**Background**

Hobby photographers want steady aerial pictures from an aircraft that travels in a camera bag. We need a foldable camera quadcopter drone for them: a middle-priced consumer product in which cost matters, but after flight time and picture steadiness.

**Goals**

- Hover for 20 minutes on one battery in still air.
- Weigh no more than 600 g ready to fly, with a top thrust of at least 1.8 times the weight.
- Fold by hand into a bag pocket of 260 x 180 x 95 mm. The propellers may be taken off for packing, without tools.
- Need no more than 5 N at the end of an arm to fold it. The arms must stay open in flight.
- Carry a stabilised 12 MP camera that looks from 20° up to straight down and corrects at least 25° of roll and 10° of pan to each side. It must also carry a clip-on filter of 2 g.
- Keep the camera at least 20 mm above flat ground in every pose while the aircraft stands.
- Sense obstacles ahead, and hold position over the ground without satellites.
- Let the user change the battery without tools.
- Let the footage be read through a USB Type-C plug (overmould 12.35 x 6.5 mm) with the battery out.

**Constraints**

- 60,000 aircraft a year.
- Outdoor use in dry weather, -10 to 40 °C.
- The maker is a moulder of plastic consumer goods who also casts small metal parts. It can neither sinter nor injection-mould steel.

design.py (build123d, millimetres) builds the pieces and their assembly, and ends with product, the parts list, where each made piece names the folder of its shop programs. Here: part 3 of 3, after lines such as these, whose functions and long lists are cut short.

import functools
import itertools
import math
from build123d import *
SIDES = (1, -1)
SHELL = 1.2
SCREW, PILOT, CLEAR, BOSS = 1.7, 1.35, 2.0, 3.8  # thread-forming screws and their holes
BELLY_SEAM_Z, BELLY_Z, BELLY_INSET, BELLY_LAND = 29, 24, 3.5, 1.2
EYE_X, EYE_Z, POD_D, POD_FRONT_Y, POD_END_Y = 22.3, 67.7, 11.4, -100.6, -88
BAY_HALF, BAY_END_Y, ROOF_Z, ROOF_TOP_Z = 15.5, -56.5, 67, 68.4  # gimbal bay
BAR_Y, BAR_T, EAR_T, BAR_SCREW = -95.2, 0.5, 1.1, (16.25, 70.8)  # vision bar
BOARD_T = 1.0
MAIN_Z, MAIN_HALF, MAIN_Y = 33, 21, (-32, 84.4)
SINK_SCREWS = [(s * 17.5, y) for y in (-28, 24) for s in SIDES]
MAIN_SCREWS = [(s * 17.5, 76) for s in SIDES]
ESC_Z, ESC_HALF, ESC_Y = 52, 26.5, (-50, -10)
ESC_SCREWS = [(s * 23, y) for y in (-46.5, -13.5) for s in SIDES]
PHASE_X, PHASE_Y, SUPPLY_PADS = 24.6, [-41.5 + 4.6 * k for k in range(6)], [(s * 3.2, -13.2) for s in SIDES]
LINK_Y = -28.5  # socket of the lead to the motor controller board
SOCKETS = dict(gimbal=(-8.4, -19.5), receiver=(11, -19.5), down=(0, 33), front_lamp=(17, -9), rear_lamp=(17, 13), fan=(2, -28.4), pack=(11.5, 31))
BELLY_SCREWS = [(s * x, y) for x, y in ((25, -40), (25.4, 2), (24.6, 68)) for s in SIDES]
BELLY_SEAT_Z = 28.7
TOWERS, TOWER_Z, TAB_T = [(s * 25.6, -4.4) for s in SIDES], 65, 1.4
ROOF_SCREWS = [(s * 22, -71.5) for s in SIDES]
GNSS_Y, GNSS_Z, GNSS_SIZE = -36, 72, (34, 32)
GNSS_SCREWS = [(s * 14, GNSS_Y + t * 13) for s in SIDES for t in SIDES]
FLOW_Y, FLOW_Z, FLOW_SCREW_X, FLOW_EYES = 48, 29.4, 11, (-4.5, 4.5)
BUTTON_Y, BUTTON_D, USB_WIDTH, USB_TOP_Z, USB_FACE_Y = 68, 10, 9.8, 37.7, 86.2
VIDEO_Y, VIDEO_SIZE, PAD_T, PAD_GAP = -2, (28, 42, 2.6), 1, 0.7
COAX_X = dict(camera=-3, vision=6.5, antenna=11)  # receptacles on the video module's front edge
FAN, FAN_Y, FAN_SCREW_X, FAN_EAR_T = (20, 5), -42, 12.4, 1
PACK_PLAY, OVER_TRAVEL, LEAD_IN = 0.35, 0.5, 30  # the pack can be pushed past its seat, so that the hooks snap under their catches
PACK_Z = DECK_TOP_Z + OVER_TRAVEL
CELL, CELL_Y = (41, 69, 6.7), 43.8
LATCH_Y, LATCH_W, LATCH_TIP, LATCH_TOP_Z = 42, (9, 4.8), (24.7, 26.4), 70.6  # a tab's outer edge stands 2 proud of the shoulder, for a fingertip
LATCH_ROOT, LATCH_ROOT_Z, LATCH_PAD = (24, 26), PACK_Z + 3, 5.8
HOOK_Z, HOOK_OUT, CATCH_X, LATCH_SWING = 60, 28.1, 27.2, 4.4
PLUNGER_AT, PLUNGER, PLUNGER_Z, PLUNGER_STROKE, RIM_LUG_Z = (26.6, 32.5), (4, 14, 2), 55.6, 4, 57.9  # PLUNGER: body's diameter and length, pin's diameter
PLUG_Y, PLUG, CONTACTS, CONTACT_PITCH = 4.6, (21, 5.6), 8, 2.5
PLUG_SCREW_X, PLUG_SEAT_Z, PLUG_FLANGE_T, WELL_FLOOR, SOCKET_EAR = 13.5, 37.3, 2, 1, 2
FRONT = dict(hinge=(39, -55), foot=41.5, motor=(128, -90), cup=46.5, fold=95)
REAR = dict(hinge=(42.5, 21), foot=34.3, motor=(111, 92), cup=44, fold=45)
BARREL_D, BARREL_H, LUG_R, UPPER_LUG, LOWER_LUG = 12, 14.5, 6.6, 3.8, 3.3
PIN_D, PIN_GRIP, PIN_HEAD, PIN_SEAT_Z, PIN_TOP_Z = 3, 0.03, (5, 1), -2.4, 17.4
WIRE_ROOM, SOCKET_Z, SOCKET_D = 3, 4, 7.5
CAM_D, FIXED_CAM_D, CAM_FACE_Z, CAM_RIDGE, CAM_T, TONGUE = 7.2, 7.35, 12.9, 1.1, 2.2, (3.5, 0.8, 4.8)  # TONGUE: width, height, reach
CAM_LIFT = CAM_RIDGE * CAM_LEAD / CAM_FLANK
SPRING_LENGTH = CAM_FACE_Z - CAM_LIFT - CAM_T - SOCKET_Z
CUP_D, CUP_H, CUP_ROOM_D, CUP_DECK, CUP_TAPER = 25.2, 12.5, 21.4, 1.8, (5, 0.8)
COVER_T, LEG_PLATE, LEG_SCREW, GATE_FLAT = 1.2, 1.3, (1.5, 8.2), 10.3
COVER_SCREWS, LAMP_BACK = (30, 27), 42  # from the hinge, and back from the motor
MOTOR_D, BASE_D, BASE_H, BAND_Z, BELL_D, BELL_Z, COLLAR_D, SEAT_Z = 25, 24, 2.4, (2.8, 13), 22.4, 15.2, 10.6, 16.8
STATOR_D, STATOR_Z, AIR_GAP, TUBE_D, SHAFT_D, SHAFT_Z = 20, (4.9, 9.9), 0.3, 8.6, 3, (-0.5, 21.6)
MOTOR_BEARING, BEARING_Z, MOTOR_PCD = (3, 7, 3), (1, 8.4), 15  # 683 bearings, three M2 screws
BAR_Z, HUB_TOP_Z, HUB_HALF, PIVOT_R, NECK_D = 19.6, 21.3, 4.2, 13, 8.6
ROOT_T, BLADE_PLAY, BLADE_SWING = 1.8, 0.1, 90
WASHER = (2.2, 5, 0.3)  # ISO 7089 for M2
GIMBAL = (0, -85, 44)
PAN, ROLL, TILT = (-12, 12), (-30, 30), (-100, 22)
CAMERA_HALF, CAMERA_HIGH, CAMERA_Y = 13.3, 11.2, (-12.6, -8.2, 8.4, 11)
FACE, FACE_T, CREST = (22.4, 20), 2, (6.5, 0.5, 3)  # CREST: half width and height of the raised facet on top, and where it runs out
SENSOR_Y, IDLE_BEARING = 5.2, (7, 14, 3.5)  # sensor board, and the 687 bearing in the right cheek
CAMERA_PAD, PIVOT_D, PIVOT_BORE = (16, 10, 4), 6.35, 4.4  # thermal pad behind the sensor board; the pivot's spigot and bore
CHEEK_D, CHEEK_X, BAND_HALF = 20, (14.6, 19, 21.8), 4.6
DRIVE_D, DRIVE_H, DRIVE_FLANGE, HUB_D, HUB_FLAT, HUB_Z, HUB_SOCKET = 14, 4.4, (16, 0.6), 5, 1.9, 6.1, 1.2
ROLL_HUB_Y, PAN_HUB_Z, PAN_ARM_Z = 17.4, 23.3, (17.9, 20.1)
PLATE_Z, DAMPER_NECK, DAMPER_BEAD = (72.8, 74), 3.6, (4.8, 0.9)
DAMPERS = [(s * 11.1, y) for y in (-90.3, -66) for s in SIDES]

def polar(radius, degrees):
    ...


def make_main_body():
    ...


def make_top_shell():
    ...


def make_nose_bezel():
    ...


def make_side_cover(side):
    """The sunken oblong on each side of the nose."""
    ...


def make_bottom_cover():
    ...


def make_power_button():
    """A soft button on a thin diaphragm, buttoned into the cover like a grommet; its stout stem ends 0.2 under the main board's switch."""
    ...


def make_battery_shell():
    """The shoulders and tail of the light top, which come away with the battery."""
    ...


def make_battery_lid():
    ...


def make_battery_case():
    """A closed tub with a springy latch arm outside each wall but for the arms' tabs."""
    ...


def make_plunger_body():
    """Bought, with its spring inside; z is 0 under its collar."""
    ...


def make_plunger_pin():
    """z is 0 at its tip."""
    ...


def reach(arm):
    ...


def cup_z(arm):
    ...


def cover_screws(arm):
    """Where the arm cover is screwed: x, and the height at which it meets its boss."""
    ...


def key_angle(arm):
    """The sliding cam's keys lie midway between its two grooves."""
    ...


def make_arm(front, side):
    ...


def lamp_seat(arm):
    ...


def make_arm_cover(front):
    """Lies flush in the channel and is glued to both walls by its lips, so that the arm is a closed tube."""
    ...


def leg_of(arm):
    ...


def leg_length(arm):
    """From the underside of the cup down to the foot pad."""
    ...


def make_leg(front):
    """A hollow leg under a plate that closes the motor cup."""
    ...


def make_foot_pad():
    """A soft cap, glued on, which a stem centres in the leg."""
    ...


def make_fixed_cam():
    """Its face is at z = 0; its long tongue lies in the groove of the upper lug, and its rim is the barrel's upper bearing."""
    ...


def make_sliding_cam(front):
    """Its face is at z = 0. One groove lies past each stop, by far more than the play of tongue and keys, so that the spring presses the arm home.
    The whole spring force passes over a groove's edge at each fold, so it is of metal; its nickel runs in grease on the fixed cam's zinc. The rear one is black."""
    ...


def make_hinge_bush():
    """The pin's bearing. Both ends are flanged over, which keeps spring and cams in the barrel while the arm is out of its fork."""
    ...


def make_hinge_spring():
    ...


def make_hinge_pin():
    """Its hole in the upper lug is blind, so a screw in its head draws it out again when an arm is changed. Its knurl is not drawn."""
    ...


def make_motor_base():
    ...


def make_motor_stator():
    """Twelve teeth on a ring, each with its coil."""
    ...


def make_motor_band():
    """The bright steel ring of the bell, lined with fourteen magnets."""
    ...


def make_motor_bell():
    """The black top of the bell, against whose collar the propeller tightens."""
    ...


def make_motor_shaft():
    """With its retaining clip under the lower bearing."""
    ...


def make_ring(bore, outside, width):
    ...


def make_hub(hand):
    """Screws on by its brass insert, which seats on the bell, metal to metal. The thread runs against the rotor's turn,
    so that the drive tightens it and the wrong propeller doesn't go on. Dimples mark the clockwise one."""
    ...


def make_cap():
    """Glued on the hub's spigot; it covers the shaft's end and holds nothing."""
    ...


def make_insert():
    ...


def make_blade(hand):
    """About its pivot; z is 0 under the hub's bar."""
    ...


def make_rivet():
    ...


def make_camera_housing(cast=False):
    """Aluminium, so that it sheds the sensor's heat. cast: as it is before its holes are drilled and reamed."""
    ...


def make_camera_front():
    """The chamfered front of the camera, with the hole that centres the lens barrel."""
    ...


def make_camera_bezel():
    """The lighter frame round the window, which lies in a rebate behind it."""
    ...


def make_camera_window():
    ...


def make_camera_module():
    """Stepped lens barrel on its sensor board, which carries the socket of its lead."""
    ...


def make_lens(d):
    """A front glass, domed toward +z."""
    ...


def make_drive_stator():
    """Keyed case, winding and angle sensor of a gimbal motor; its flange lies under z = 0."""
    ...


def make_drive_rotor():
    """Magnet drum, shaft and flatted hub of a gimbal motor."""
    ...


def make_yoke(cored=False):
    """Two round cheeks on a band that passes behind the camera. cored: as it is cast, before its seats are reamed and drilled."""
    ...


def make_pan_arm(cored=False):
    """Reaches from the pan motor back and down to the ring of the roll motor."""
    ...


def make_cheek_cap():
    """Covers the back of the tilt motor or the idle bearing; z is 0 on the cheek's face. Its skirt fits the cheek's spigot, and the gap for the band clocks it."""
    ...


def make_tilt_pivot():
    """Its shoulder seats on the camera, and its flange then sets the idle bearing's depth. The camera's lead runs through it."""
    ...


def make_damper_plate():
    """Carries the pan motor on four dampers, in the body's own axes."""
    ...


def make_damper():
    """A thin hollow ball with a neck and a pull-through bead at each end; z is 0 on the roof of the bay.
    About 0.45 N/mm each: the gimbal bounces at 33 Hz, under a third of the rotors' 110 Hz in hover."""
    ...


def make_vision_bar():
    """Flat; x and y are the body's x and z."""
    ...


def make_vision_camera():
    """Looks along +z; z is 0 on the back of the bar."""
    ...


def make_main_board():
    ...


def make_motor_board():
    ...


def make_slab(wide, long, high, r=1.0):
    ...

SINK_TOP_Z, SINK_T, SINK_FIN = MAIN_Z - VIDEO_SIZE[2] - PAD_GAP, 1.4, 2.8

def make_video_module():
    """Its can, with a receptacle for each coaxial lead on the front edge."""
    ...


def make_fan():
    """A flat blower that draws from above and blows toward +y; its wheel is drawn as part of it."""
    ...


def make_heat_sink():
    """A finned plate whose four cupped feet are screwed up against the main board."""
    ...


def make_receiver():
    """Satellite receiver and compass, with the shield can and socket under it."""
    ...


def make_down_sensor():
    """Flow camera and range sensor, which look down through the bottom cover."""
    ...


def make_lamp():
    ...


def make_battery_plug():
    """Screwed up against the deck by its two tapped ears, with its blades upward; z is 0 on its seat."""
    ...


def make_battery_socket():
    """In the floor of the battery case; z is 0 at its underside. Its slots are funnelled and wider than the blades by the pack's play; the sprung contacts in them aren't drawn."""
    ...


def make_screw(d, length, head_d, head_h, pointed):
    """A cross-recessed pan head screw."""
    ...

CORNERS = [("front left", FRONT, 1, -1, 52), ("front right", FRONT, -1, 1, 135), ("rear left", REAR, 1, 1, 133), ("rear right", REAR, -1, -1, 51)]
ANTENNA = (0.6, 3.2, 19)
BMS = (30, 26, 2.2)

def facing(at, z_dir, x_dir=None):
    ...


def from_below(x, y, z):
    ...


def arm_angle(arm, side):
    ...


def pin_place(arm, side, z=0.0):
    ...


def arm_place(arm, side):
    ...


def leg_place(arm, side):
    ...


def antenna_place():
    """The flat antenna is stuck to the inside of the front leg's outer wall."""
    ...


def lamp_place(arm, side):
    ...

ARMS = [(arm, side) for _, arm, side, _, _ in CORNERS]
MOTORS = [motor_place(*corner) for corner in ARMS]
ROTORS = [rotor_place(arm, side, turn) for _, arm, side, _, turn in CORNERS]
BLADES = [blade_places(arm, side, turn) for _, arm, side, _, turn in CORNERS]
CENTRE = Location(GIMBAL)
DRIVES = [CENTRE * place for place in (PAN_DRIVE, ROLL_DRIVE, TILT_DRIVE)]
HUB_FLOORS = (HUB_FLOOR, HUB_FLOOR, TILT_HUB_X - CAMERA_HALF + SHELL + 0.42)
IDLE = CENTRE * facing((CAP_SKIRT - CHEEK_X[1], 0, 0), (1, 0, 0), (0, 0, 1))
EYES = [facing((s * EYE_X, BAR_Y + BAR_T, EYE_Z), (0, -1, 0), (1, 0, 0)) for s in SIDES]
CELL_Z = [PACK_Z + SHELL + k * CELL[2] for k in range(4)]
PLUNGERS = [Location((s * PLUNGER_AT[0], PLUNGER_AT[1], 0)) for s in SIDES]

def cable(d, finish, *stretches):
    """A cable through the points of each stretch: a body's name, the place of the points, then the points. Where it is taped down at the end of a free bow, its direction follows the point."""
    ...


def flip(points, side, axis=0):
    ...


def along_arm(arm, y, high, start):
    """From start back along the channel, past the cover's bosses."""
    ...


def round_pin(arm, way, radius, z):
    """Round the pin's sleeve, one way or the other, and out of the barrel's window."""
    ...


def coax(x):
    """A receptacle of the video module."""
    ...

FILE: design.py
def arm_cables(name, arm, side):
    here, body, length, high = Location(), f"{name} arm", reach(arm), cup_z(arm)
    place, (hx, hy), foot = arm_place(arm, side), arm["hinge"], arm["foot"]
    front, boss_x, cables = arm is FRONT, length - COVER_SCREWS[1], []
    for k, (finish, radius, z) in enumerate((("black rubber", 3.25, 0.7), ("white rubber", 4.2, 1.2), ("red rubber", 3.25, 1.8))):
        y = 1.3 * (k - 1)
        in_arm = [(length - 8, y, high + 3.6), (length - 8, y, high - 1.5), (length - 13, y + 0.6, high - 5.2 - 0.4 * k), *along_arm(arm, 3, 3.9 + 1.2 * k, [boss_x]), *round_pin(arm, 1, radius, z)]
        pad_y = PHASE_Y[k] if front else PHASE_Y[5 - k]
        if front:
            lane = [(hx - 8, hy + 1.2 + k, foot + z + 0.3), (27.4 - 0.2 * k, hy + 6, 42.2 + 1.1 * k), (27.4, pad_y - 3, 43 + 1.2 * (2 - k))]
        else:
            lane = [(hx - 9, hy - 1.2 * k, foot + z), (28.6, hy - 1.6 - 1.2 * k, 35.6 + 0.3 * k), (25.6 + 1.1 * k, hy - 7.5, 36.6), (25.8 + 1.1 * k, hy - 12.5, 40), (29.5, hy - 19, 45.5 - 1.3 * k), (29.6, -10, 46 - 1.3 * k), (28, pad_y + 3, 47 - 1.3 * k)]
        cables.append(cable(1.1, finish, (body, place, *flip(in_arm, side, 1)), ("body", here, *flip([*lane, (PHASE_X, pad_y, ESC_Z - 1.4), (PHASE_X, pad_y, ESC_Z)], side))))
    lamp_x, lamp_z = lamp_seat(arm)
    socket_x, socket_y = SOCKETS["front_lamp" if front else "rear_lamp"]
    for k, finish in enumerate(("red rubber", "black rubber")):
        way, z = (-1, 0.6 + 0.7 * k) if front else (1, 2.55)
        radius = 3.1 if front else 3.2 + k
        in_arm = [(lamp_x - 3.5, way * (1 + k), lamp_z + 0.8), *along_arm(arm, -3.2 if front else 3.95, 3.6 + 0.7 * k if front else 4.4 + 0.7 * k, [lamp_x - 11]), *round_pin(arm, way, radius, z)]
        lane = [(hx - 7, hy - 0.6, foot + z), (25, hy - 4.5, 42 + 0.7 * k), (21.5, hy - 2, 40.5 + 0.7 * k), (22, hy + 3, 37.2 + 0.7 * k), (22.3, -45, 36 + 0.7 * k), (22.3, -18, 35.6 + 0.7 * k), (socket_x + 6, socket_y - 2.5 + k, 35.6)] if front else [(hx - 9, hy + 1.5 + k, foot + z), (27, socket_y + 4 + k, 35.6)]
        cables.append(cable(0.6, finish, (body, place, *flip(in_arm, side, 1)), ("body", here, *flip([*lane, (socket_x + 2.4, socket_y - 0.5 + k, 35.5)], side))))
    if front:
        tip = (antenna_place() * Location((0, ANTENNA[2] / 2 - 1, ANTENNA[0]))).position, (antenna_place() * Location((0, 1 - ANTENNA[2] / 2, ANTENNA[0]))).position
        start = max(tip, key=lambda p: p.Z) + Vector(length, 0, high - CUP_H)
        in_arm = [tuple(start), (length + 3.5, 0, high - CUP_H + 2), (length - 2, -1, high - CUP_H + 4.6), (length - 13, -2.6, high - CUP_H + 5.4), *along_arm(arm, -3.3, 5.6, [boss_x]), *round_pin(arm, -1, 4.2, 1.9)]
        lane = [(hx - 7, hy + 0.1, foot + 2.1), (24.5, hy - 5.5, 44), (19.8, hy - 3, 41), (19.8, hy + 2.5, 36), (16.5, -46, 33.2), (12, -36, 32.2), coax(COAX_X["antenna"])]
        cables.append(cable(0.8, "grey rubber", (body, place, *flip(in_arm, side, 1)), ("body", here, *flip(lane, side))))
    return cables


def behind_bay(x, end_x, end):
    """Down behind the gimbal bay and back under the deck: to the main board's top side, or to the video module under it."""
    way = [(x, -52.2, 66.8, 0, 0, -1), (x, -52.2, 42)]
    if end == "video":
        return [*way, (x, -49.6, 34.8), (end_x, -42, 32.3), coax(end_x)]
    lane = 0.4 * end_x - 6.3  # beside the link's socket
    return [*way, (x, -48.5, 36.4), (lane, -36, 35.5), (lane, LINK_Y + 1.5, 35.5), (end_x, end - 2.4, 35.5)]


def gimbal_cables():
    """A loop under the roll motor and a long bow behind the pan arm hang free, and take up roll, pan and the dampers' travel."""
    here, (socket_x, socket_y) = Location(), SOCKETS["gimbal"]
    back = ROLL_HUB_Y + HUB_Z + DRIVE_FLANGE[1]
    def pan_bow(s, x, end_x, end):
        return ("pan arm", CENTRE, (x, back + 1.3, 0, s, 0, 1)), ("body", here, (x, -60, ROOF_Z + 0.3, -s, 0, 1), (x - 3.8 * s, -56.2, 71.2 + abs(x) / 3, -s, 2, 0), *behind_bay(x - 5.5 * s, end_x, end))
    def roll_loop(s, x, k=0):
        along_band = [(s * 19.8, 10.2, 0), (s * 18.2, 13.4, -2), (s * 14.6, 15, -5.2), (s * 8.5, 14.6, -5.6)]
        return ("yoke", CENTRE * Location((0, 0, -0.85 * k)), *along_band, (x, 15.4, -8.2, -s, 1, -3)), ("pan arm", CENTRE, (x, back + 0.8, -8, 0, 2, 5))
    pan = [cable(0.8, "black rubber", ("body", here, (-k, GIMBAL[1] + 3, PLATE_Z[1]), (-1 - k, -77, PLATE_Z[1] + 1.2), (-5 - k, -63, PLATE_Z[1] + 0.9), (-7 - k, -55.5, 72), *behind_bay(-7.5 - k, socket_x - 4.5 - 1.5 * k, socket_y))) for k in (0, 1)]
    roll = [cable(0.8, "black rubber", ("pan arm", CENTRE, (1.5 - k, back, -4)), *pan_bow(-1, -0.4 - k, socket_x + 1 - 3 * k, socket_y)) for k in (0, 1)]
    tilt = [cable(0.8, "black rubber", ("yoke", CENTRE * Location((0, 0, -0.85 * k)), (19.6, 3, 0), (20.1, 6.5, 0)), *roll_loop(1, 2.6 - k, k), *pan_bow(1, 3 - k, socket_x + 7 - 3 * k, socket_y)) for k in (0, 1)]
    camera = cable(1.4, "black rubber", ("camera", CENTRE, (-8.6, SENSOR_Y - 1, 0), (-9.8, 0.9, 0), (-13, -0.7, 0)), ("yoke", CENTRE, (-16.8, -1.1, 0), (-19.9, 2.8, 0, -1, 7, 0), (-19.9, 6.5, 0)), *roll_loop(-1, -2.6), *pan_bow(-1, -2.8, COAX_X["camera"], "video"))
    return [*pan, *roll, *tilt, camera]


def battery_cables():
    """The cells lie alternately; 16 AWG links join their tabs in series, and a balance lead runs from each link to the protection board."""
    here, tabs, board, socket = Location(), CELL_Y - CELL[1] / 2, CELL_Z[3] + BMS[2], PACK_Z + 8
    low, middle, high = (z + CELL[2] / 2 for z in CELL_Z[:3])
    lead = lambda d, finish, *points: cable(d, f"{finish} rubber", ("battery", here, *points))
    links = ((1, low, middle), (-1, middle, high))
    return [
        *(lead(1.9, "blue", (s * 19.5, tabs, z0, 0, -1, 0), (s * 16.3, tabs - 4.6, (z0 + z1) / 2), (s * 13.1, tabs, z1, 0, 1, 0)) for s, z0, z1 in links),
        *(lead(0.8, "white", (s * 19.5, tabs, z1), (s * 19.5, tabs - 3, z1 + 3), (s * 18, tabs - 3, board + 0.5), (s * 15, tabs + 1, board + 2), (s * 14, tabs + 5, board)) for s, _, z1 in links),
        lead(1.9, "black", (-14, tabs, low), (-13, 4.2, low + 4.6), (-11, 3, high + 2), (-10.5, 8, board + 3.4), (-10.5, 16, board)),
        lead(1.9, "red", (17.5, tabs, high), (16, 3, high + 4.5), (13, 8.5, board + 5), (10.5, 17, board)),
        *(lead(d, finish, (x, PLUG_Y, socket), (x, PLUG_Y - 1, board - 4), (x, 8.5, board + 3), (x, 17, board)) for d, finish, x in ((1.9, "red", 7.5), (1.9, "black", -7.5), (1.4, "grey", 0))),
    ]


def body_cables():
    here, (pack_x, pack_y), (fan_x, fan_y) = Location(), SOCKETS["pack"], SOCKETS["fan"]
    plug_z, fan_top = PLUG_SEAT_Z - PLUG_FLANGE_T / 2, BELLY_Z + SHELL + FAN[1]
    return [
        *(cable(1, "black rubber", ("body", here, *flip([(EYE_X, BAR_Y + BAR_T + 3, EYE_Z + 1.5), (EYE_X - 1, -87, 69.8), (17.4, -76, 69.6), (16, -63, 70.4), (13, -56.2, 70.8), *behind_bay(12, COAX_X["vision"], "video")], s))) for s in SIDES),
        cable(1.8, "black rubber", ("body", here, (0, GNSS_Y + 11, GNSS_Z - 1.5), (0, GNSS_Y + 6.5, GNSS_Z - 5), (4.5, -44, 65), (5.5, -52.2, 58, 0, 0, -1), (5.5, -52.2, 42, 0, 0, -1), (6, -47, 36.2), (SOCKETS["receiver"][0], -36, 35.5), (SOCKETS["receiver"][0], SOCKETS["receiver"][1] - 2.4, 35.5))),
        cable(1, "white rubber", ("body", here, (0, sum(ESC_Y) / 2, ESC_Z - 4.2), (0, -32.5, ESC_Z - 5.4), (0, -39, ESC_Z - 4.6), (0, -42.4, 44.2), (0, -39, 41), (0, LINK_Y - 3, 40.8), (0, LINK_Y, MAIN_Z + BOARD_T + 4.2))),
        cable(1.4, "black rubber", ("body", here, (0, FLOW_Y - 4, FLOW_Z + BOARD_T), (0, FLOW_Y - 8, 31.2), (0, SOCKETS["down"][1] + 2.4, 31.5))),
        *(cable(0.6, finish, ("body", here, (7.5 + k, FAN_Y + 2, fan_top), (6 + k, FAN_Y + 5.4, fan_top + 0.5), (fan_x + 0.5 + k, FAN_Y + 8, fan_top + 1), (fan_x - 0.5 + k, fan_y - 2.4, MAIN_Z - 1.5))) for k, finish in enumerate(("red rubber", "black rubber"))),
        cable(1.4, "grey rubber", ("body", here, (0, PLUG_Y + PLUG[1] / 2, plug_z), (2.5, 13, plug_z + 0.3), (pack_x - 1.5, pack_y - 9, plug_z), (pack_x, pack_y - 2.4, 35.5))),
        # the two battery leads lie side by side, so that their fields cancel at the compass
        *(cable(1.9, finish, ("body", here, (s * 7.5, PLUG_Y - PLUG[1] / 2, plug_z), (s * 5, -3.4, plug_z + 0.2), (s * 1.3, -8.6, 38.4), (s, y + 1.2, 44), (s * 1.8, y, 48.6), (x, y, ESC_Z)))
          for s, (x, y), finish in zip(SIDES, SUPPLY_PADS, ("red rubber", "black rubber"))),
    ]


if __name__ == "__main__":
    screw_5, screw_6 = (make_screw(SCREW, length, 3.2, 1.4, True) for length in (5, 6))
    motor_screw, hub_screw, plug_screw = make_screw(2, 4, 4, 1.6, False), *(make_screw(1.6, length, 3.2, 1.3, False) for length in (4, 3))
    foot_pad, lamp, antenna = make_foot_pad(), make_lamp(), make_slab(ANTENNA[1], ANTENNA[2], ANTENNA[0], 0.5)
    front_cover, rear_cover, front_leg, rear_leg = make_arm_cover(True), make_arm_cover(False), make_leg(True), make_leg(False)
    pin, spring, fixed_cam, front_cam, rear_cam = make_hinge_pin(), make_hinge_spring(), make_fixed_cam(), make_sliding_cam(True), make_sliding_cam(False)
    bush, plunger_body, plunger_pin = make_hinge_bush(), make_plunger_body(), make_plunger_pin()
    base, stator, band, bell, shaft = make_motor_base(), make_motor_stator(), make_motor_band(), make_motor_bell(), make_motor_shaft()
    inner_ring, outer_ring = make_ring(MOTOR_BEARING[0], 4.3, MOTOR_BEARING[2]), make_ring(4.5, MOTOR_BEARING[1], MOTOR_BEARING[2])
    hub, blade = ({hand: make(hand) for hand in SIDES} for make in (make_hub, make_blade))
    cap, insert, rivet, washer = make_cap(), make_insert(), make_rivet(), make_ring(*WASHER)
    drive_stator, drive_rotor, cheek_cap, damper = make_drive_stator(), make_drive_rotor(), make_cheek_cap(), make_damper()
    vision_camera, vision_lens, cell = make_vision_camera(), make_lens(4.2), make_slab(*CELL)
    here = Location()
    assembly = Compound(children=[
        here * make_main_body(),  # Main body-1
        here * make_top_shell(),  # Top shell-1
        here * make_nose_bezel(),  # Nose bezel-1
        here * make_side_cover(1),  # Left side cover-1
        here * make_side_cover(-1),  # Right side cover-1
        here * make_bottom_cover(),  # Bottom cover-1
        Location((0, BUTTON_Y, BELLY_Z)) * make_power_button(),  # Power button-1
        here * make_battery_case(),  # Battery case-1
        here * make_battery_shell(),  # Battery shell-1
        here * make_battery_lid(),  # Battery lid-1
        *[Location((0, CELL_Y, z)) * cell for z in CELL_Z[:3]],  # Cell
        Location((0, 23, CELL_Z[3])) * make_slab(*BMS),  # Battery protection board-1
        Location((0, PLUG_Y, PACK_Z)) * make_battery_socket(),  # Battery socket-1
        Location((0, PLUG_Y, PLUG_SEAT_Z)) * make_battery_plug(),  # Battery plug-1
        *[place * Location((0, 0, PLUNGER_Z)) * plunger_body for place in PLUNGERS],  # Spring plunger body
        *[place * Location((0, 0, RIM_LUG_Z)) * plunger_pin for place in PLUNGERS],  # Spring plunger pin
        Location((0, 0, ESC_Z)) * make_motor_board(),  # Motor controller board-1
        Location((0, 0, MAIN_Z)) * make_main_board(),  # Main board-1
        Location((0, VIDEO_Y, MAIN_Z - VIDEO_SIZE[2])) * make_video_module(),  # Video and radio module-1

        Location((0, VIDEO_Y, SINK_TOP_Z)) * make_slab(VIDEO_SIZE[0] - 4, VIDEO_SIZE[1] - 6, PAD_T),  # Thermal pad-1
        here * make_heat_sink(),  # Heat sink-1
        Location((0, FAN_Y, BELLY_Z + SHELL)) * make_fan(),  # Cooling fan-1
        Location((0, GNSS_Y, GNSS_Z)) * make_receiver(),  # Satellite receiver-1
        Location((0, GNSS_Y, GNSS_Z + BOARD_T)) * make_slab(18, 18, 4, 2),  # Patch antenna-1
        Location((0, FLOW_Y, FLOW_Z)) * make_down_sensor(),  # Downward sensor-1
        facing((0, BAR_Y + BAR_T, 0), (0, -1, 0), (1, 0, 0)) * make_vision_bar(),  # Vision bar-1
        *[place * vision_camera for place in EYES],  # Vision camera
        *[place * Location((0, 0, BAR_Y + BAR_T - POD_FRONT_Y - 2)) * vision_lens for place in EYES],  # Vision lens
        arm_place(FRONT, 1) * make_arm(True, 1),  # Front left arm-1
        arm_place(FRONT, -1) * make_arm(True, -1),  # Front right arm-1
        arm_place(REAR, 1) * make_arm(False, 1),  # Rear left arm-1
        arm_place(REAR, -1) * make_arm(False, -1),  # Rear right arm-1
        *[arm_place(FRONT, s) * front_cover for s in SIDES],  # Front arm cover
        *[arm_place(REAR, s) * rear_cover for s in SIDES],  # Rear arm cover
        *[leg_place(FRONT, s) * front_leg for s in SIDES],  # Front leg
        *[leg_place(REAR, s) * rear_leg for s in SIDES],  # Rear leg
        *[leg_place(arm, s) * Location((leg_of(arm)["foot"], 0, -leg_length(arm))) * foot_pad for arm, s in ARMS],  # Foot pad
        *[leg_place(FRONT, s) * antenna_place() * antenna for s in SIDES],  # Leg antenna
        *[lamp_place(*corner) * lamp for corner in ARMS],  # Arm lamp
        *[pin_place(*corner, PIN_SEAT_Z) * pin for corner in ARMS],  # Hinge pin
        *[pin_place(*corner) * bush for corner in ARMS],  # Hinge bush
        *[pin_place(*corner, SOCKET_Z) * spring for corner in ARMS],  # Hinge spring
        *[pin_place(*corner, CAM_FACE_Z) * fixed_cam for corner in ARMS],  # Fixed cam
        *[arm_place(FRONT, s) * Location((0, 0, CAM_FACE_Z - CAM_LIFT), s * key_angle(FRONT)) * front_cam for s in SIDES],  # Front sliding cam
        *[arm_place(REAR, s) * Location((0, 0, CAM_FACE_Z - CAM_LIFT), s * key_angle(REAR)) * rear_cam for s in SIDES],  # Rear sliding cam
        *[place * base for place in MOTORS],  # Motor base
        *[place * stator for place in MOTORS],  # Motor stator
        *[place * Location((0, 0, z)) * outer_ring for place in MOTORS for z in BEARING_Z],  # Motor bearing outer ring
        *[place * Location((0, 0, z)) * inner_ring for place in ROTORS for z in BEARING_Z],  # Motor bearing inner ring
        *[place * band for place in ROTORS],  # Motor rotor
        *[ROTORS[k] * shaft for k in (0, 3)],  # Motor shaft CW
        *[ROTORS[k] * shaft for k in (1, 2)],  # Motor shaft CCW
        *[ROTORS[k] * bell for k in (0, 3)],  # Motor bell CW
        *[ROTORS[k] * bell for k in (1, 2)],  # Motor bell CCW
        *[ROTORS[k] * hub[-1] for k in (0, 3)],  # Propeller hub CW
        *[ROTORS[k] * hub[1] for k in (1, 2)],  # Propeller hub CCW
        *[place * blade[-1] for k in (0, 3) for place in BLADES[k]],  # Propeller blade CW
        *[place * blade[1] for k in (1, 2) for place in BLADES[k]],  # Propeller blade CCW
        *[place * rivet for pair in BLADES for place in pair],  # Blade rivet
        *[place * Location((0, 0, HUB_TOP_Z - BAR_Z)) * washer for pair in BLADES for place in pair],  # Rivet washer
        *[place * cap for place in ROTORS],  # Propeller cap
        *[ROTORS[k] * from_below(0, 0, SEAT_Z) * insert for k in (0, 3)],  # Left-hand cap insert
        *[ROTORS[k] * from_below(0, 0, SEAT_Z) * insert for k in (1, 2)],  # Cap insert
        here * make_damper_plate(),  # Damper plate-1
        *[Location((x, y, ROOF_TOP_Z)) * damper for x, y in DAMPERS],  # Damper
        CENTRE * make_pan_arm(),  # Pan arm-1
        CENTRE * make_yoke(),  # Gimbal yoke-1
        *[place * drive_stator for place in DRIVES],  # Gimbal stator
        *[place * drive_rotor for place in DRIVES],  # Gimbal rotor
        *[place * Location((0, 0, HUB_Z + floor)) * hub_screw for place, floor in zip(DRIVES, HUB_FLOORS)],  # Gimbal screw, nylon patch
        *[CENTRE * facing((s * CHEEK_X[1], 0, 0), (s, 0, 0), (0, 0, -s)) * cheek_cap for s in SIDES],  # Cheek cap
        IDLE * make_ring(9.4, *IDLE_BEARING[1:]),  # Idle bearing outer ring-1
        IDLE * make_ring(IDLE_BEARING[0], 9.2, IDLE_BEARING[2]),  # Idle bearing inner ring-1
        IDLE * make_tilt_pivot(),  # Tilt pivot-1
        CENTRE * make_camera_housing(),  # Camera housing-1
        CENTRE * make_camera_front(),  # Camera front-1
        CENTRE * make_camera_bezel(),  # Camera bezel-1
        CENTRE * make_camera_window(),  # Camera window-1
        CENTRE * make_camera_module(),  # Camera module-1
        CENTRE * facing((0, SENSOR_Y + 1, 0), (0, 1, 0), (1, 0, 0)) * make_slab(*CAMERA_PAD),  # Camera thermal pad-1
        CENTRE * facing((0, CAMERA_Y[0] + 2.6, 0), (0, -1, 0)) * make_lens(5.2),  # Camera lens-1
        *[place * from_below(*polar(MOTOR_PCD / 2, 120 * k), -CUP_DECK) * motor_screw for place in MOTORS for k in range(3)],  # Motor screw, thread lock
        *[arm_place(arm, s) * from_below(x, 0, z - 1.2) * screw_6 for arm, s in ARMS for x, z in cover_screws(arm)],  # Screw
        *[leg_place(*corner) * from_below(LEG_SCREW[0], s * LEG_SCREW[1], 0) * screw_6 for corner in ARMS for s in SIDES],  # Screw
        *[Location((x, y, ESC_Z + BOARD_T)) * screw_6 for x, y in ESC_SCREWS],  # Screw
        *[from_below(x, y, GNSS_Z) * screw_6 for x, y in GNSS_SCREWS],  # Screw
        *[Location((x, y, TOWER_Z + TAB_T)) * screw_6 for x, y in TOWERS],  # Screw
        *[from_below(x, y, ROOF_Z) * screw_6 for x, y in ROOF_SCREWS],  # Screw
        *[from_below(x, y, MAIN_Z - 1.2) * screw_6 for x, y in SINK_SCREWS],  # Screw
        *[from_below(x, y, MAIN_Z) * screw_6 for x, y in MAIN_SCREWS],  # Screw
        *[from_below(x, y, BELLY_SEAT_Z - 1.3) * screw_6 for x, y in BELLY_SCREWS],  # Screw
        *[facing((s * BAR_SCREW[0], BAR_Y + BAR_T + EAR_T, BAR_SCREW[1]), (0, 1, 0)) * screw_5 for s in SIDES],  # Bezel screw
        *[Location((s * FLOW_SCREW_X, FLOW_Y, FLOW_Z + BOARD_T)) * screw_5 for s in SIDES],  # Sensor screw
        *[Location((s * FAN_SCREW_X, FAN_Y, BELLY_Z + SHELL + FAN[1])) * screw_5 for s in SIDES],  # Fan screw
        *[Location((s * PLUG_SCREW_X, PLUG_Y, PLUG_SEAT_Z + WELL_FLOOR)) * plug_screw for s in SIDES],  # Plug screw, thread lock
    ])

    def copies(name, *numbers):
        return [f"{name}-{n}" for n in numbers]

    def run(name, first, count):
        return copies(name, *range(first, first + count))

    def made(folder, material, finish, **more):
        return {"folder": folder, "material": material, "finish": finish, **more}

    def bought(name, material, finish, grams, **more):
        return {"bought": name, "material": material, "finish": finish, "grams": grams, **more}

    def thread(male, d, pitch, start, end):
        return {"male": male, "d": d, "pitch": pitch, "from": start, "to": end}

    def put(names, way=None, travel=30):
        names = [names] if isinstance(names, str) else names
        return {"put": names, "from": list(way), "travel": travel} if way else {"put": names}

    DARK, SLATE, LIGHT, PALE, BLACK = "#43464b plastic", "#4c525c plastic", "#dde1e8 plastic", "#cdd4e0 plastic", "#1f2126 plastic"
    UP, DOWN, AHEAD, AFT, LEFT, RIGHT = (0, 0, 1), (0, 0, -1), (0, -1, 0), (0, 1, 0), (1, 0, 0), (-1, 0, 0)
    # The motors' 6 A is their peak, for seconds, and their controllers hold it; they hover at about 2 A, cooled by the propellers' wash.
    OUTRUNNER = "brushless outrunner motor 2005, 1100 KV, 12 slots, 14 poles, 11.4 V 6 A, sensorless, shaft M3, with a left-hand thread on the clockwise ones"
    GIMBAL_MOTOR = "brushless gimbal motor 14 x 5, 5 V 0.5 A, 6 mN m, with two ball bearings and Hall angle encoder"
    CAMERA = "camera module 1/2.3 in, 12 MP, f/2.8, 84 degrees, with inertial unit, 3.3 V 1 W"
    VISION = "vision camera module, VGA global shutter, 3.3 V 0.15 W"
    RECEIVER = "satellite receiver module with compass and ceramic patch antenna, 5 V 0.2 W"
    BEARING = "ball bearing 687, 7 x 14 x 3.5"
    SPRING_PLUNGER = "spring plunger 4 x 14, smooth body with collar, stroke 4, 4 to 7 N"

    bodies, joins, joints, stops, followers, springs, drives, arm_steps, propeller_steps = {"body": []}, [], [], [], [], [], [], [], []
    parked = {name: (hand * (arm_angle(arm, side) - turn)) % 180 for name, arm, side, hand, turn in CORNERS}
    for k, (name, arm, side, hand, turn) in enumerate(CORNERS):
        n, pair, end, way = k + 1, k % 2 + 1, name.split()[0].capitalize(), "CW" if hand < 0 else "CCW"
        beam_copy, cover_copy, leg_copy, cam_copy = f"{name.capitalize()} arm-1", f"{end} arm cover-{pair}", f"{end} leg-{pair}", f"{end} sliding cam-{pair}"
        hub_copy, blade_copies, rivets = f"Propeller hub {way}-{k // 2 + 1}", run(f"Propeller blade {way}", k // 2 * 2 + 1, 2), run("Blade rivet", 2 * k + 1, 2)
        fixed = [f"Motor base-{n}", f"Motor stator-{n}", *run("Motor bearing outer ring", 2 * k + 1, 2)]
        turning = [f"Motor rotor-{n}", f"Motor bell {way}-{k // 2 + 1}", f"Motor shaft {way}-{k // 2 + 1}", *run("Motor bearing inner ring", 2 * k + 1, 2)]
        motor_screws, cover_fixings, leg_fixings = run("Motor screw, thread lock", 3 * k + 1, 3), run("Screw", 2 * k + 1, 2), run("Screw", 2 * k + 9, 2)
        insert_copy = f"{'Left-hand cap' if hand < 0 else 'Cap'} insert-{k // 2 + 1}"
        washers, aerial = run("Rivet washer", 2 * k + 1, 2), [f"Leg antenna-{n}"] if arm is FRONT else []
        bodies[f"{name} arm"] = [beam_copy, cover_copy, leg_copy, f"Foot pad-{n}", f"Arm lamp-{n}", f"Hinge spring-{n}", f"Hinge bush-{n}", *aerial, *fixed, *motor_screws, *cover_fixings, *leg_fixings]
        bodies[f"{name} cam"] = [cam_copy]
        bodies[f"{name} propeller"] = [*turning, hub_copy, *rivets, *washers, f"Propeller cap-{n}", insert_copy]
        # Pin and insert hold by their knurls; the insert is pressed in hot.
        joins += [[f"Hinge pin-{n}", "Main body-1", "press"], [f"Foot pad-{n}", leg_copy, "glue"], [f"Arm lamp-{n}", cover_copy, "glue"], [insert_copy, hub_copy, "press"]]
        joins += [[f"Hinge bush-{n}", beam_copy, "stake"], [cover_copy, beam_copy, "glue"], [f"Propeller cap-{n}", hub_copy, "glue"]]
        joins += [[copy, hub_copy, "stake"] for copy in rivets] + [[copy, leg_copy, "glue"] for copy in aerial]
        axis_at = lambda z: list(pin_place(arm, side, z).position)
        rear = name.replace("front", "rear")
        first = {f"{rear} rotor": parked[rear]} | ({f"{rear} fold": REAR["fold"], f"{name} rotor": parked[name]} if arm is FRONT else {})
        # The greased detent presses the arm home with 0.09 N m and lets go at 0.23 to 0.31 N m. The rear arm folds first, with its blades along it; the front arm then stops outside it.
        joints += [
            {"name": f"{name} fold", "type": "hinge", "on": "body", "moves": f"{name} arm", "at": axis_at(BARREL_H / 2), "axis": [0, 0, side], "range": [0, arm["fold"]], "after": first, "holds_by": [cam_copy, f"Fixed cam-{n}"]},
            {"name": f"{name} detent", "type": "slide", "on": f"{name} arm", "moves": f"{name} cam", "at": axis_at(CAM_FACE_Z), "axis": [0, 0, 1], "range": [CAM_LIFT - CAM_RIDGE - 0.05, CAM_LIFT]},
            {"name": f"{name} rotor", "type": "hinge", "on": f"{name} arm", "moves": f"{name} propeller", "at": list((ROTORS[k] * Location((0, 0, 7))).position), "axis": [0, 0, hand]},
        ]
        stops += [{"joint": f"{name} fold", "at": at, "between": [beam_copy, "Main body-1"]} for at in (0, arm["fold"])]
        followers.append({"joint": f"{name} detent", "between": [cam_copy, f"Fixed cam-{n}"], "toward": 1})
        springs.append({"copy": f"Hinge spring-{n}", "from": [f"{name} arm", axis_at(SOCKET_Z)], "to": [f"{name} cam", axis_at(SOCKET_Z + SPRING_LENGTH)]})
        drives.append({"joint": f"{name} rotor", "by": [f"Motor stator-{n}", f"Motor rotor-{n}"], "rated": 0.03, "peak": 0.05, "speed": 9500 * 6})
        for j, copy in enumerate(blade_copies):
            bodies[f"{name} blade {j + 1}"] = [copy]
            joints.append({"name": f"{name} blade {j + 1} pivot", "type": "hinge", "on": f"{name} propeller", "moves": f"{name} blade {j + 1}", "at": list(BLADES[k][j].position), "axis": [0, 0, 1], "range": [-BLADE_SWING, BLADE_SWING], "holds_by": "load"})
            stops += [{"joint": f"{name} blade {j + 1} pivot", "at": s * BLADE_SWING, "between": [copy, hub_copy]} for s in SIDES]
        arm_steps += [
            {"group": f"{name} cover", "steps": [put(cover_copy), put(f"Arm lamp-{n}", UP, 10)]},
            {"group": f"{name} leg", "steps": [put(leg_copy), put(f"Foot pad-{n}", DOWN, 10), *(put(copy, (leg_place(arm, side) * Location((0.3, 0, 1))).position - leg_place(arm, side).position, 30) for copy in aerial)]},
            {"group": f"{name} arm", "steps": [
                put(beam_copy), put(fixed + turning, UP), put(motor_screws, DOWN), put(f"@{name} leg", DOWN), put(leg_fixings, DOWN, 45), put(f"@{name} cover", DOWN), put(cover_fixings, DOWN),
                put(f"Hinge spring-{n}", UP), put(cam_copy, UP), put(f"Fixed cam-{n}", UP), put(f"Hinge bush-{n}", UP)]},
            put(f"@{name} arm", (side, 0, 0), 40),
            put(f"Hinge pin-{n}", DOWN),
        ]
        propeller_steps += [
            {"group": f"{name} propeller", "steps": [put(hub_copy), put(insert_copy, DOWN, 10), put(f"Propeller cap-{n}", UP, 10), put(blade_copies, DOWN, 15), put(washers, UP, 10), put(rivets, DOWN, 15)]},
            put(f"@{name} propeller", UP, 15),
        ]

    # Once the tabs are pinched, two plungers lift the battery by 3.5 mm, so that the hooks stay free and its rim can be gripped.
    for n, (name, place) in enumerate(zip(("left", "right"), PLUNGERS), 1):
        bodies[f"{name} plunger"] = [f"Spring plunger pin-{n}"]
        joins.append([f"Spring plunger body-{n}", "Main body-1", "press"])
        joints.append({"name": f"{name} ejector", "type": "slide", "on": "body", "moves": f"{name} plunger", "at": [*place.position][:2] + [PLUNGER_Z], "axis": [0, 0, 1], "range": [-OVER_TRAVEL, PLUNGER_STROKE - OVER_TRAVEL]})
        followers.append({"joint": f"{name} ejector", "between": [f"Spring plunger pin-{n}", "Battery case-1"], "toward": 1})

    cells, dampers = run("Cell", 1, 3), run("Damper", 1, 4)
    bodies |= {
        "battery": ["Battery case-1", "Battery shell-1", "Battery lid-1", *cells, "Battery protection board-1", "Battery socket-1"],
        "pan arm": ["Pan arm-1", "Gimbal rotor-1", "Gimbal screw, nylon patch-1", "Gimbal stator-2"],
        "yoke": ["Gimbal yoke-1", "Gimbal rotor-2", "Gimbal screw, nylon patch-2", "Gimbal stator-3", "Cheek cap-1", "Cheek cap-2", "Idle bearing outer ring-1"],
        "camera": ["Camera housing-1", "Camera front-1", "Camera bezel-1", "Camera window-1", "Camera module-1", "Camera thermal pad-1", "Camera lens-1", "Gimbal rotor-3", "Gimbal screw, nylon patch-3", "Tilt pivot-1", "Idle bearing inner ring-1"],
    }
    gimbal_axes = [("pan", "body", "pan arm", UP, PAN), ("roll", "pan arm", "yoke", AHEAD, ROLL), ("tilt", "yoke", "camera", RIGHT, TILT)]
    spin = lambda turns: {f"{name} rotor": 360 * turns + parked[name] for name in parked}
    folds = lambda end, angle: {f"{end} {side} fold": angle for side in ("left", "right")}

    product = {
        "name": "Foldable camera quadcopter drone",
        "yearly": 60000,
        "pieces": {
            "Main body": made("main_body", "PA6-GF30", DARK),
            "Top shell": made("top_shell", "PC-ABS", LIGHT),
            "Nose bezel": made("nose_bezel", "PC-ABS", SLATE),
            "Left side cover": made("left_side_cover", "TPU", "#2b2e33 plastic"),
            "Right side cover": made("right_side_cover", "TPU", "#2b2e33 plastic"),
            "Bottom cover": made("bottom_cover", "PC-ABS", DARK),
            "Power button": made("power_button", "silicone", "grey rubber"),
            "Battery case": made("battery_case", "PC-ABS V0", DARK),
            "Battery shell": made("battery_shell", "PC-ABS V0", LIGHT),
            "Battery lid": made("battery_lid", "PC-ABS V0", LIGHT),
            "Cell": bought("lithium polymer pouch cell 674169, 3.8 V, 2.5 Ah, 9.5 Wh, 15 C", "lithium polymer", "aluminium", 44),
            "Battery protection board": bought("3S smart battery board: output switch with precharge and wake input, SMBus gauge, balancing, protection, thermistor and fuse, 30 A", "FR4", "green plastic", 4),
            "Battery socket": bought("battery blade socket, 8 way, 2.5 mm pitch, 15 A a contact, 30 A", "PBT-GF30 V0", BLACK, 1.5),
            "Battery plug": bought("battery blade plug, 8 way, 2.5 mm pitch, 15 A a contact, 30 A, with M1.6 nuts in its ears", "PBT-GF30 V0", BLACK, 1.7,
                                   threads=[thread(False, 1.6, 0.35, [s * PLUG_SCREW_X, 0, 0], [s * PLUG_SCREW_X, 0, -PLUG_FLANGE_T]) for s in SIDES]),
            "Spring plunger body": bought(SPRING_PLUNGER, "stainless steel 303", "stainless steel", 0.7),
            "Spring plunger pin": bought(SPRING_PLUNGER, "stainless steel 303", "stainless steel", 0.2),
            "Motor controller board": made("motor_board", "FR4", "black plastic"),
            "Main board": made("main_board", "FR4", "black plastic"),
            "Video and radio module": bought("shielded video processor and 2.4 and 5.8 GHz radio module with 32 GB of storage and USB 2.0, 5 V 4 W", "FR4 in a steel can", "steel", 8),
            "Thermal pad": bought("thermal pad 24 x 36 x 1, 3 W/mK", "silicone", "#6fa8dc rubber", 2.2),
            "Heat sink": made("heat_sink", "aluminium A380", "aluminium"),
            "Cooling fan": bought("blower fan 20 x 20 x 5, 5 V 0.3 W, 14 l/min", "PBT-GF30 V0", BLACK, 2),
            "Satellite receiver": bought(RECEIVER, "FR4", BLACK, 3.5),
            "Patch antenna": bought(RECEIVER, "ceramic", "#e0b48c plastic", 5.5),
            "Downward sensor": bought("optical flow camera and range sensor module, 5 V 0.2 W", "FR4", BLACK, 1.6),
            "Vision bar": made("vision_bar", "stainless steel 304", "stainless steel"),
            "Vision camera": bought(VISION, "PC", "#101113 plastic", 0.5),
            "Vision lens": bought(VISION, "glass", "#2a2622 glass", 0.05),
            **{f"{name.capitalize()} arm": made(name.replace(" ", "_") + "_arm", "PA6-GF30", SLATE) for name in parked},
            "Front arm cover": made("front_arm_cover", "PA6-GF30", SLATE),
            "Rear arm cover": made("rear_arm_cover", "PA6-GF30", SLATE),
            "Front leg": made("front_leg", "PA6-GF30", DARK),
            "Rear leg": made("rear_leg", "PA6-GF30", DARK),
            "Foot pad": made("foot_pad", "TPU", DARK),
            "Leg antenna": bought("flat antenna 2.4 and 5.8 GHz, self-adhesive, with coaxial lead", "FR4", "green plastic", 0.2),
            "Arm lamp": bought("LED lamp module with lens, 5 V 0.1 W", "PC", "clear", 0.15),
            "Hinge pin": made("hinge_pin", "stainless steel 420", "stainless steel"),
            "Hinge bush": made("hinge_bush", "brass C260", "brass", set=True),
            "Hinge spring": made("hinge_spring", "spring steel", "steel"),
            "Fixed cam": made("fixed_cam", "zinc", "zinc"),
            "Front sliding cam": made("front_sliding_cam", "zinc", "nickel"),
            "Rear sliding cam": made("rear_sliding_cam", "zinc", "black nickel"),
            "Motor base": bought(OUTRUNNER, "aluminium 6061-T6", "black anodised", 2.7, threads=[thread(False, 2, 0.4, [*polar(MOTOR_PCD / 2, 120 * k), 0], [*polar(MOTOR_PCD / 2, 120 * k), BASE_H]) for k in range(3)]),
            "Motor stator": bought(OUTRUNNER, "copper on silicon steel", "copper", 8),
            "Motor bearing outer ring": bought(OUTRUNNER, "bearing steel 100Cr6", "steel", 0.25),
            "Motor bearing inner ring": bought(OUTRUNNER, "bearing steel 100Cr6", "steel", 0.15),
            "Motor rotor": bought(OUTRUNNER, "steel and NdFeB magnets", "#cfc4b2 paint", 7.5),
            **{f"Motor shaft {way}": bought(OUTRUNNER, "stainless steel 420", "steel", 1.3, threads=[thread(True, SHAFT_D, 0.5, [0, 0, SEAT_Z - 1], [0, 0, SHAFT_Z[1]])]) for way in ("CW", "CCW")},
            **{f"Motor bell {way}": bought(OUTRUNNER, "aluminium 6061-T6", "black anodised", 2.2) for way in ("CW", "CCW")},
            **{f"Propeller hub {way}": made(f"hub_{way.lower()}", "PA6-GF30", "#353a43 plastic") for way in ("CW", "CCW")},
            **{f"Propeller blade {way}": made(f"blade_{way.lower()}", "PA6-GF30", PALE) for way in ("CW", "CCW")},
            "Blade rivet": made("blade_rivet", "stainless steel 304", "stainless steel", set=True),
            "Rivet washer": {"bought": "ISO7089 M2"},
            "Propeller cap": made("propeller_cap", "PA6-GF30", "#272b33 plastic"),
            "Cap insert": {"bought": "INSERT M3x4"},
            "Left-hand cap insert": bought("knurled insert M3 x 4 with a left-hand thread", "brass", "brass", 0.2, threads=[thread(False, SHAFT_D, 0.5, [0, 0, 0], [0, 0, -4])]),
            "Damper plate": made("damper_plate", "PA6-GF30", BLACK),
            "Damper": made("damper", "silicone", "black rubber"),
            "Pan arm": made("pan_arm", "aluminium A380", "#33353a paint"),
            "Gimbal yoke": made("gimbal_yoke", "aluminium A380", "#33353a paint"),
            "Gimbal stator": bought(GIMBAL_MOTOR, "copper on silicon steel", "blackened steel", 2.4),
            "Gimbal rotor": bought(GIMBAL_MOTOR, "steel and NdFeB magnets", "blackened steel", 1.5, threads=[thread(False, 1.6, 0.35, [0, 0, HUB_Z], [0, 0, HUB_Z - 3.8])]),
            "Gimbal screw, nylon patch": {"bought": "ISO7045 M1.6x4"},
            "Cheek cap": made("cheek_cap", "PC-ABS", "#33353a plastic"),
            "Idle bearing outer ring": bought(BEARING, "bearing steel 100Cr6", "steel", 1.4),
            "Idle bearing inner ring": bought(BEARING, "bearing steel 100Cr6", "steel", 0.7),
            "Tilt pivot": made("tilt_pivot", "PC-ABS", BLACK),
            "Camera housing": made("camera_housing", "aluminium A380", "#33353a paint"),
            "Camera front": made("camera_front", "PC-ABS", "#33353a plastic"),
            "Camera bezel": made("camera_bezel", "PC-ABS", "#686b70 plastic"),
            "Camera window": bought("cover glass 19.7 x 17.3 x 0.5, coated", "glass", "clear", 0.4),
            "Camera module": bought(CAMERA, "PC and FR4", "#101113 plastic", 6),
            "Camera thermal pad": bought("thermal pad 16 x 10 x 4, 3 W/mK", "silicone", "#6fa8dc rubber", 1.6),
            "Camera lens": bought(CAMERA, "glass", "#2c2440 glass", 0.1),
            "Motor screw, thread lock": {"bought": "ISO7045 M2x4"},
            "Screw": {"bought": "TAPPING 1.7x6"},
            "Bezel screw": {"bought": "TAPPING 1.7x5"},
            "Sensor screw": {"bought": "TAPPING 1.7x5"},
            "Fan screw": {"bought": "TAPPING 1.7x5"},
            "Plug screw, thread lock": {"bought": "ISO7045 M1.6x3"},
        },
        "bodies": bodies,
        "joins": joins + [
            ["Left side cover-1", "Nose bezel-1", "glue"], ["Right side cover-1", "Nose bezel-1", "glue"], ["Power button-1", "Bottom cover-1", "snap"],
            ["Battery shell-1", "Battery case-1", "glue"], ["Battery lid-1", "Battery shell-1", "glue"], ["Battery socket-1", "Battery case-1", "glue"],
            *([a, b, "glue"] for a, b in zip([*cells, "Battery protection board-1"], ["Battery case-1", *cells])),
            ["Video and radio module-1", "Main board-1", "solder"], ["Thermal pad-1", "Heat sink-1", "glue"], ["Camera thermal pad-1", "Camera module-1", "glue"],
            *([copy, "Vision bar-1", "glue"] for copy in run("Vision camera", 1, 2)),
            *([copy, other, "snap"] for copy in dampers for other in ("Damper plate-1", "Main body-1")),
            *([f"Gimbal stator-{k + 1}", seat, "glue"] for k, seat in enumerate(("Damper plate-1", "Pan arm-1", "Gimbal yoke-1"))),
            *([copy, "Gimbal yoke-1", "glue"] for copy in run("Cheek cap", 1, 2)),
            ["Idle bearing outer ring-1", "Gimbal yoke-1", "glue"], ["Idle bearing inner ring-1", "Tilt pivot-1", "glue"], ["Tilt pivot-1", "Camera housing-1", "glue"],
            *([copy, "Camera housing-1", "glue"] for copy in ("Camera front-1", "Camera module-1")), ["Camera bezel-1", "Camera front-1", "glue"], ["Camera window-1", "Camera bezel-1", "glue"],
        ],
        "joints": joints + [{"name": f"gimbal {name}", "type": "hinge", "on": on, "moves": moves, "at": list(GIMBAL), "axis": list(axis), "range": list(travel)} for name, on, moves, axis, travel in gimbal_axes] + [
            # Seated, the plungers press the square hooks of the battery's two latches against their catches; only once they are pinched does the hand carry it
            {"name": "battery", "type": "slide", "on": "body", "moves": "battery", "at": [0, CELL_Y, PACK_Z], "axis": [0, 0, 1], "range": [-OVER_TRAVEL, 35], "comes_out": True, "holds_by": "hand", "after": {"left latch": LATCH_SWING, "right latch": LATCH_SWING}}],
        "limbs": [{"name": f"{name} latch", "of": "Battery case-1", "box": [[min(s * 23.3, s * 28.6), LATCH_Y - 5, LATCH_ROOT_Z + 0.7], [max(s * 23.3, s * 28.6), LATCH_Y + 5, LATCH_TOP_Z + 1]],
                   "at": [s * sum(LATCH_ROOT) / 2, LATCH_Y, LATCH_ROOT_Z + 0.7], "axis": [0, -s, 0], "range": [0, LATCH_SWING]} for name, s in zip(("left", "right"), SIDES)],
        "stops": stops + [{"joint": "battery", "at": -OVER_TRAVEL, "between": ["Battery case-1", "Main body-1"]}],
        "followers": followers,
        "springs": springs,
        "drives": drives + [{"joint": f"gimbal {axis[0]}", "by": [f"Gimbal stator-{k + 1}", f"Gimbal rotor-{k + 1}"], "rated": 0.006, "peak": 0.012, "speed": 120} for k, axis in enumerate(gimbal_axes)],
        "tools": [{"on": "Camera bezel-1", "at": [0, GIMBAL[1] + CAMERA_Y[0] - FACE_T, GIMBAL[2]], "payload_kg": 0.002}],  # the camera is the payload; this is a clip-on filter
        "balances": True,  # it flies; open, it stands on four feet, and folded, on its front feet and the skid under its chin
        # Rails
        #   VBAT 11.4 V, 25.5 A peak, rated 30 A: three cells, 16 AWG links, the pack's board with fuse and output switch, two blades a pole, two 16 AWG leads to the motor controller board.
        #     The pack's output is dead until the power button wakes it; it then precharges the capacitors and switches on. It is charged outside, by the same contacts.
        #   VBAT 1.5 A on to the main board by the ten-way link, with a 2 A fuse: three cores for each pole, and four two-way throttle lines, which also bring back speed, current and faults.
        #   5 V, 3 A: step-down converter on the main board; feeds video module, fan, gimbal drivers, receiver, downward sensor and lamps. USB alone feeds only the video module, to read out the footage.
        #   3.3 V, 0.3 A: a regulator on the main board, for its processor and sensors. Each motor controller chip makes its own supplies from VBAT.
        # Loads
        #   Four rotors: a six-transistor bridge each, whose shunt limits it to 6 A in each pulse; three 22 AWG leads through arm and hinge, soldered to the board. No encoder, no brake.
        #   Three gimbal motors, 0.5 A each: a driver each on the main board, two three-core leads each (phases, Hall encoder) to the 20-way gimbal socket.
        #   Camera with its inertial unit, two vision cameras, two leg antennas: fine coaxial leads to the video module's receptacles.
        #   Receiver and compass, downward sensor, fan, four lamps, and the pack's wake line and gauge: a keyed socket each on the main board. The compass is corrected by the gauge's current.
        # Stop: there is no stop button on an aircraft. The flight processor drops the throttle lines on command or stall. A long press of the power button opens the pack's switch, which cuts all drives.
        # The leads are drawn without the spare length by which they are plugged in before a board or cover is screwed down
        "cables": [one for name, arm, side, _, _ in CORNERS for one in arm_cables(name, arm, side)] + gimbal_cables() + battery_cables() + body_cables(),
        "order": [
            put("Main body-1"),
            *arm_steps,
            *(put([f"Spring plunger body-{n}", f"Spring plunger pin-{n}"], UP) for n in (1, 2)),
            put("Battery plug-1", DOWN), put(run("Plug screw, thread lock", 1, 2), UP, 40), put("Motor controller board-1", UP, 40), put(run("Screw", 17, 4), UP, 40),
            {"group": "pan drive", "steps": [put("Damper plate-1"), put(["Gimbal stator-1", "Gimbal rotor-1"], UP, 15), put(dampers, DOWN, 15)]},
            {"group": "camera face", "steps": [put("Camera bezel-1"), put("Camera window-1", AFT, 10), put("Camera front-1", AFT, 10)]},
            {"group": "sensor", "steps": [put(["Camera module-1", "Camera lens-1"]), put("Camera thermal pad-1", AFT, 10)]},
            {"group": "idler", "steps": [put("Tilt pivot-1"), put(["Idle bearing outer ring-1", "Idle bearing inner ring-1"], LEFT, 15)]},
            {"group": "gimbal", "steps": [
                put("Pan arm-1"), put("@pan drive", UP, 15), put("Gimbal screw, nylon patch-1", DOWN, 8),
                put(["Gimbal stator-2", "Gimbal rotor-2"], AFT, 15), put("Gimbal yoke-1", AHEAD, 30), put("Gimbal screw, nylon patch-2", AHEAD, 30),
                put("Camera housing-1", AHEAD, 35), put(["Gimbal stator-3", "Gimbal rotor-3"], LEFT, 15), put("Gimbal screw, nylon patch-3", RIGHT, 40),
                put("@idler", RIGHT, 15), put("@sensor", AHEAD), put("@camera face", AHEAD), put("Cheek cap-1", LEFT, 10), put("Cheek cap-2", RIGHT, 10)]},
            {"put": ["@gimbal"], "path": [[0, 0, 2.7], [0, -50, 0]]},
            {"group": "nose", "steps": [
                put("Nose bezel-1"), put("Left side cover-1", LEFT, 10), put("Right side cover-1", RIGHT, 10),
                {"group": "vision", "steps": [put("Vision bar-1"), put(["Vision camera-1", "Vision lens-1"], AFT, 10), put(["Vision camera-2", "Vision lens-2"], AFT, 10)]}, put("@vision", AFT, 45)]},
            put("@nose", (0, -1, 0.13), 50), put(run("Bezel screw", 1, 2), AFT, 20),
            {"group": "top", "steps": [put("Top shell-1"), put(["Satellite receiver-1", "Patch antenna-1"], DOWN), put(run("Screw", 21, 4), DOWN)]},
            put("@top", UP), put(run("Screw", 25, 2), UP), put(run("Screw", 27, 2), DOWN, 50),
            {"group": "main board", "steps": [put("Main board-1"), put("Video and radio module-1", DOWN, 10)]},
            put("@main board", DOWN), put(run("Screw", 33, 2), DOWN),
            {"group": "heat sink", "steps": [put("Heat sink-1"), put("Thermal pad-1", UP, 10)]},
            put("@heat sink", DOWN), put(run("Screw", 29, 4), DOWN),
            {"group": "bottom", "steps": [put("Bottom cover-1"), put("Power button-1", UP, 15), put("Downward sensor-1", UP, 15), put(run("Sensor screw", 1, 2), UP, 15),
                                          put("Cooling fan-1", UP, 15), put(run("Fan screw", 1, 2), UP, 15)]},
            put("@bottom", DOWN), put(run("Screw", 35, 6), DOWN),
            *propeller_steps,
            {"group": "battery", "steps": [
                put("Battery case-1"), put("Battery socket-1", DOWN), *(put(copy, UP) for copy in cells), put("Battery protection board-1", UP), put("Battery shell-1", UP), put("Battery lid-1", UP)]},
            put("@battery", UP, 45),
        ],
        "show": [
            {"move": spin(3) | {"gimbal tilt": -90}, "seconds": 1.2, "steady": True},
            {"move": spin(6) | {"gimbal tilt": 15, "gimbal pan": 10}, "seconds": 1.2, "steady": True},
            {"move": spin(8) | {"gimbal tilt": -20, "gimbal pan": -10, "gimbal roll": 20}, "seconds": 0.8, "steady": True},
            {"move": spin(10) | {"gimbal tilt": 0, "gimbal pan": 0, "gimbal roll": 0}, "seconds": 0.8},
            {"move": folds("rear", REAR["fold"]), "seconds": 0.7},
            {"move": folds("front", FRONT["fold"]), "seconds": 1.3},
        ],
        "spec": {"grams": 520, "volts": 11.4, "watts": 76, "run_hours": 0.34, "use": "outdoor", "celsius": [-10, 40], "rpm": 6700},
    }
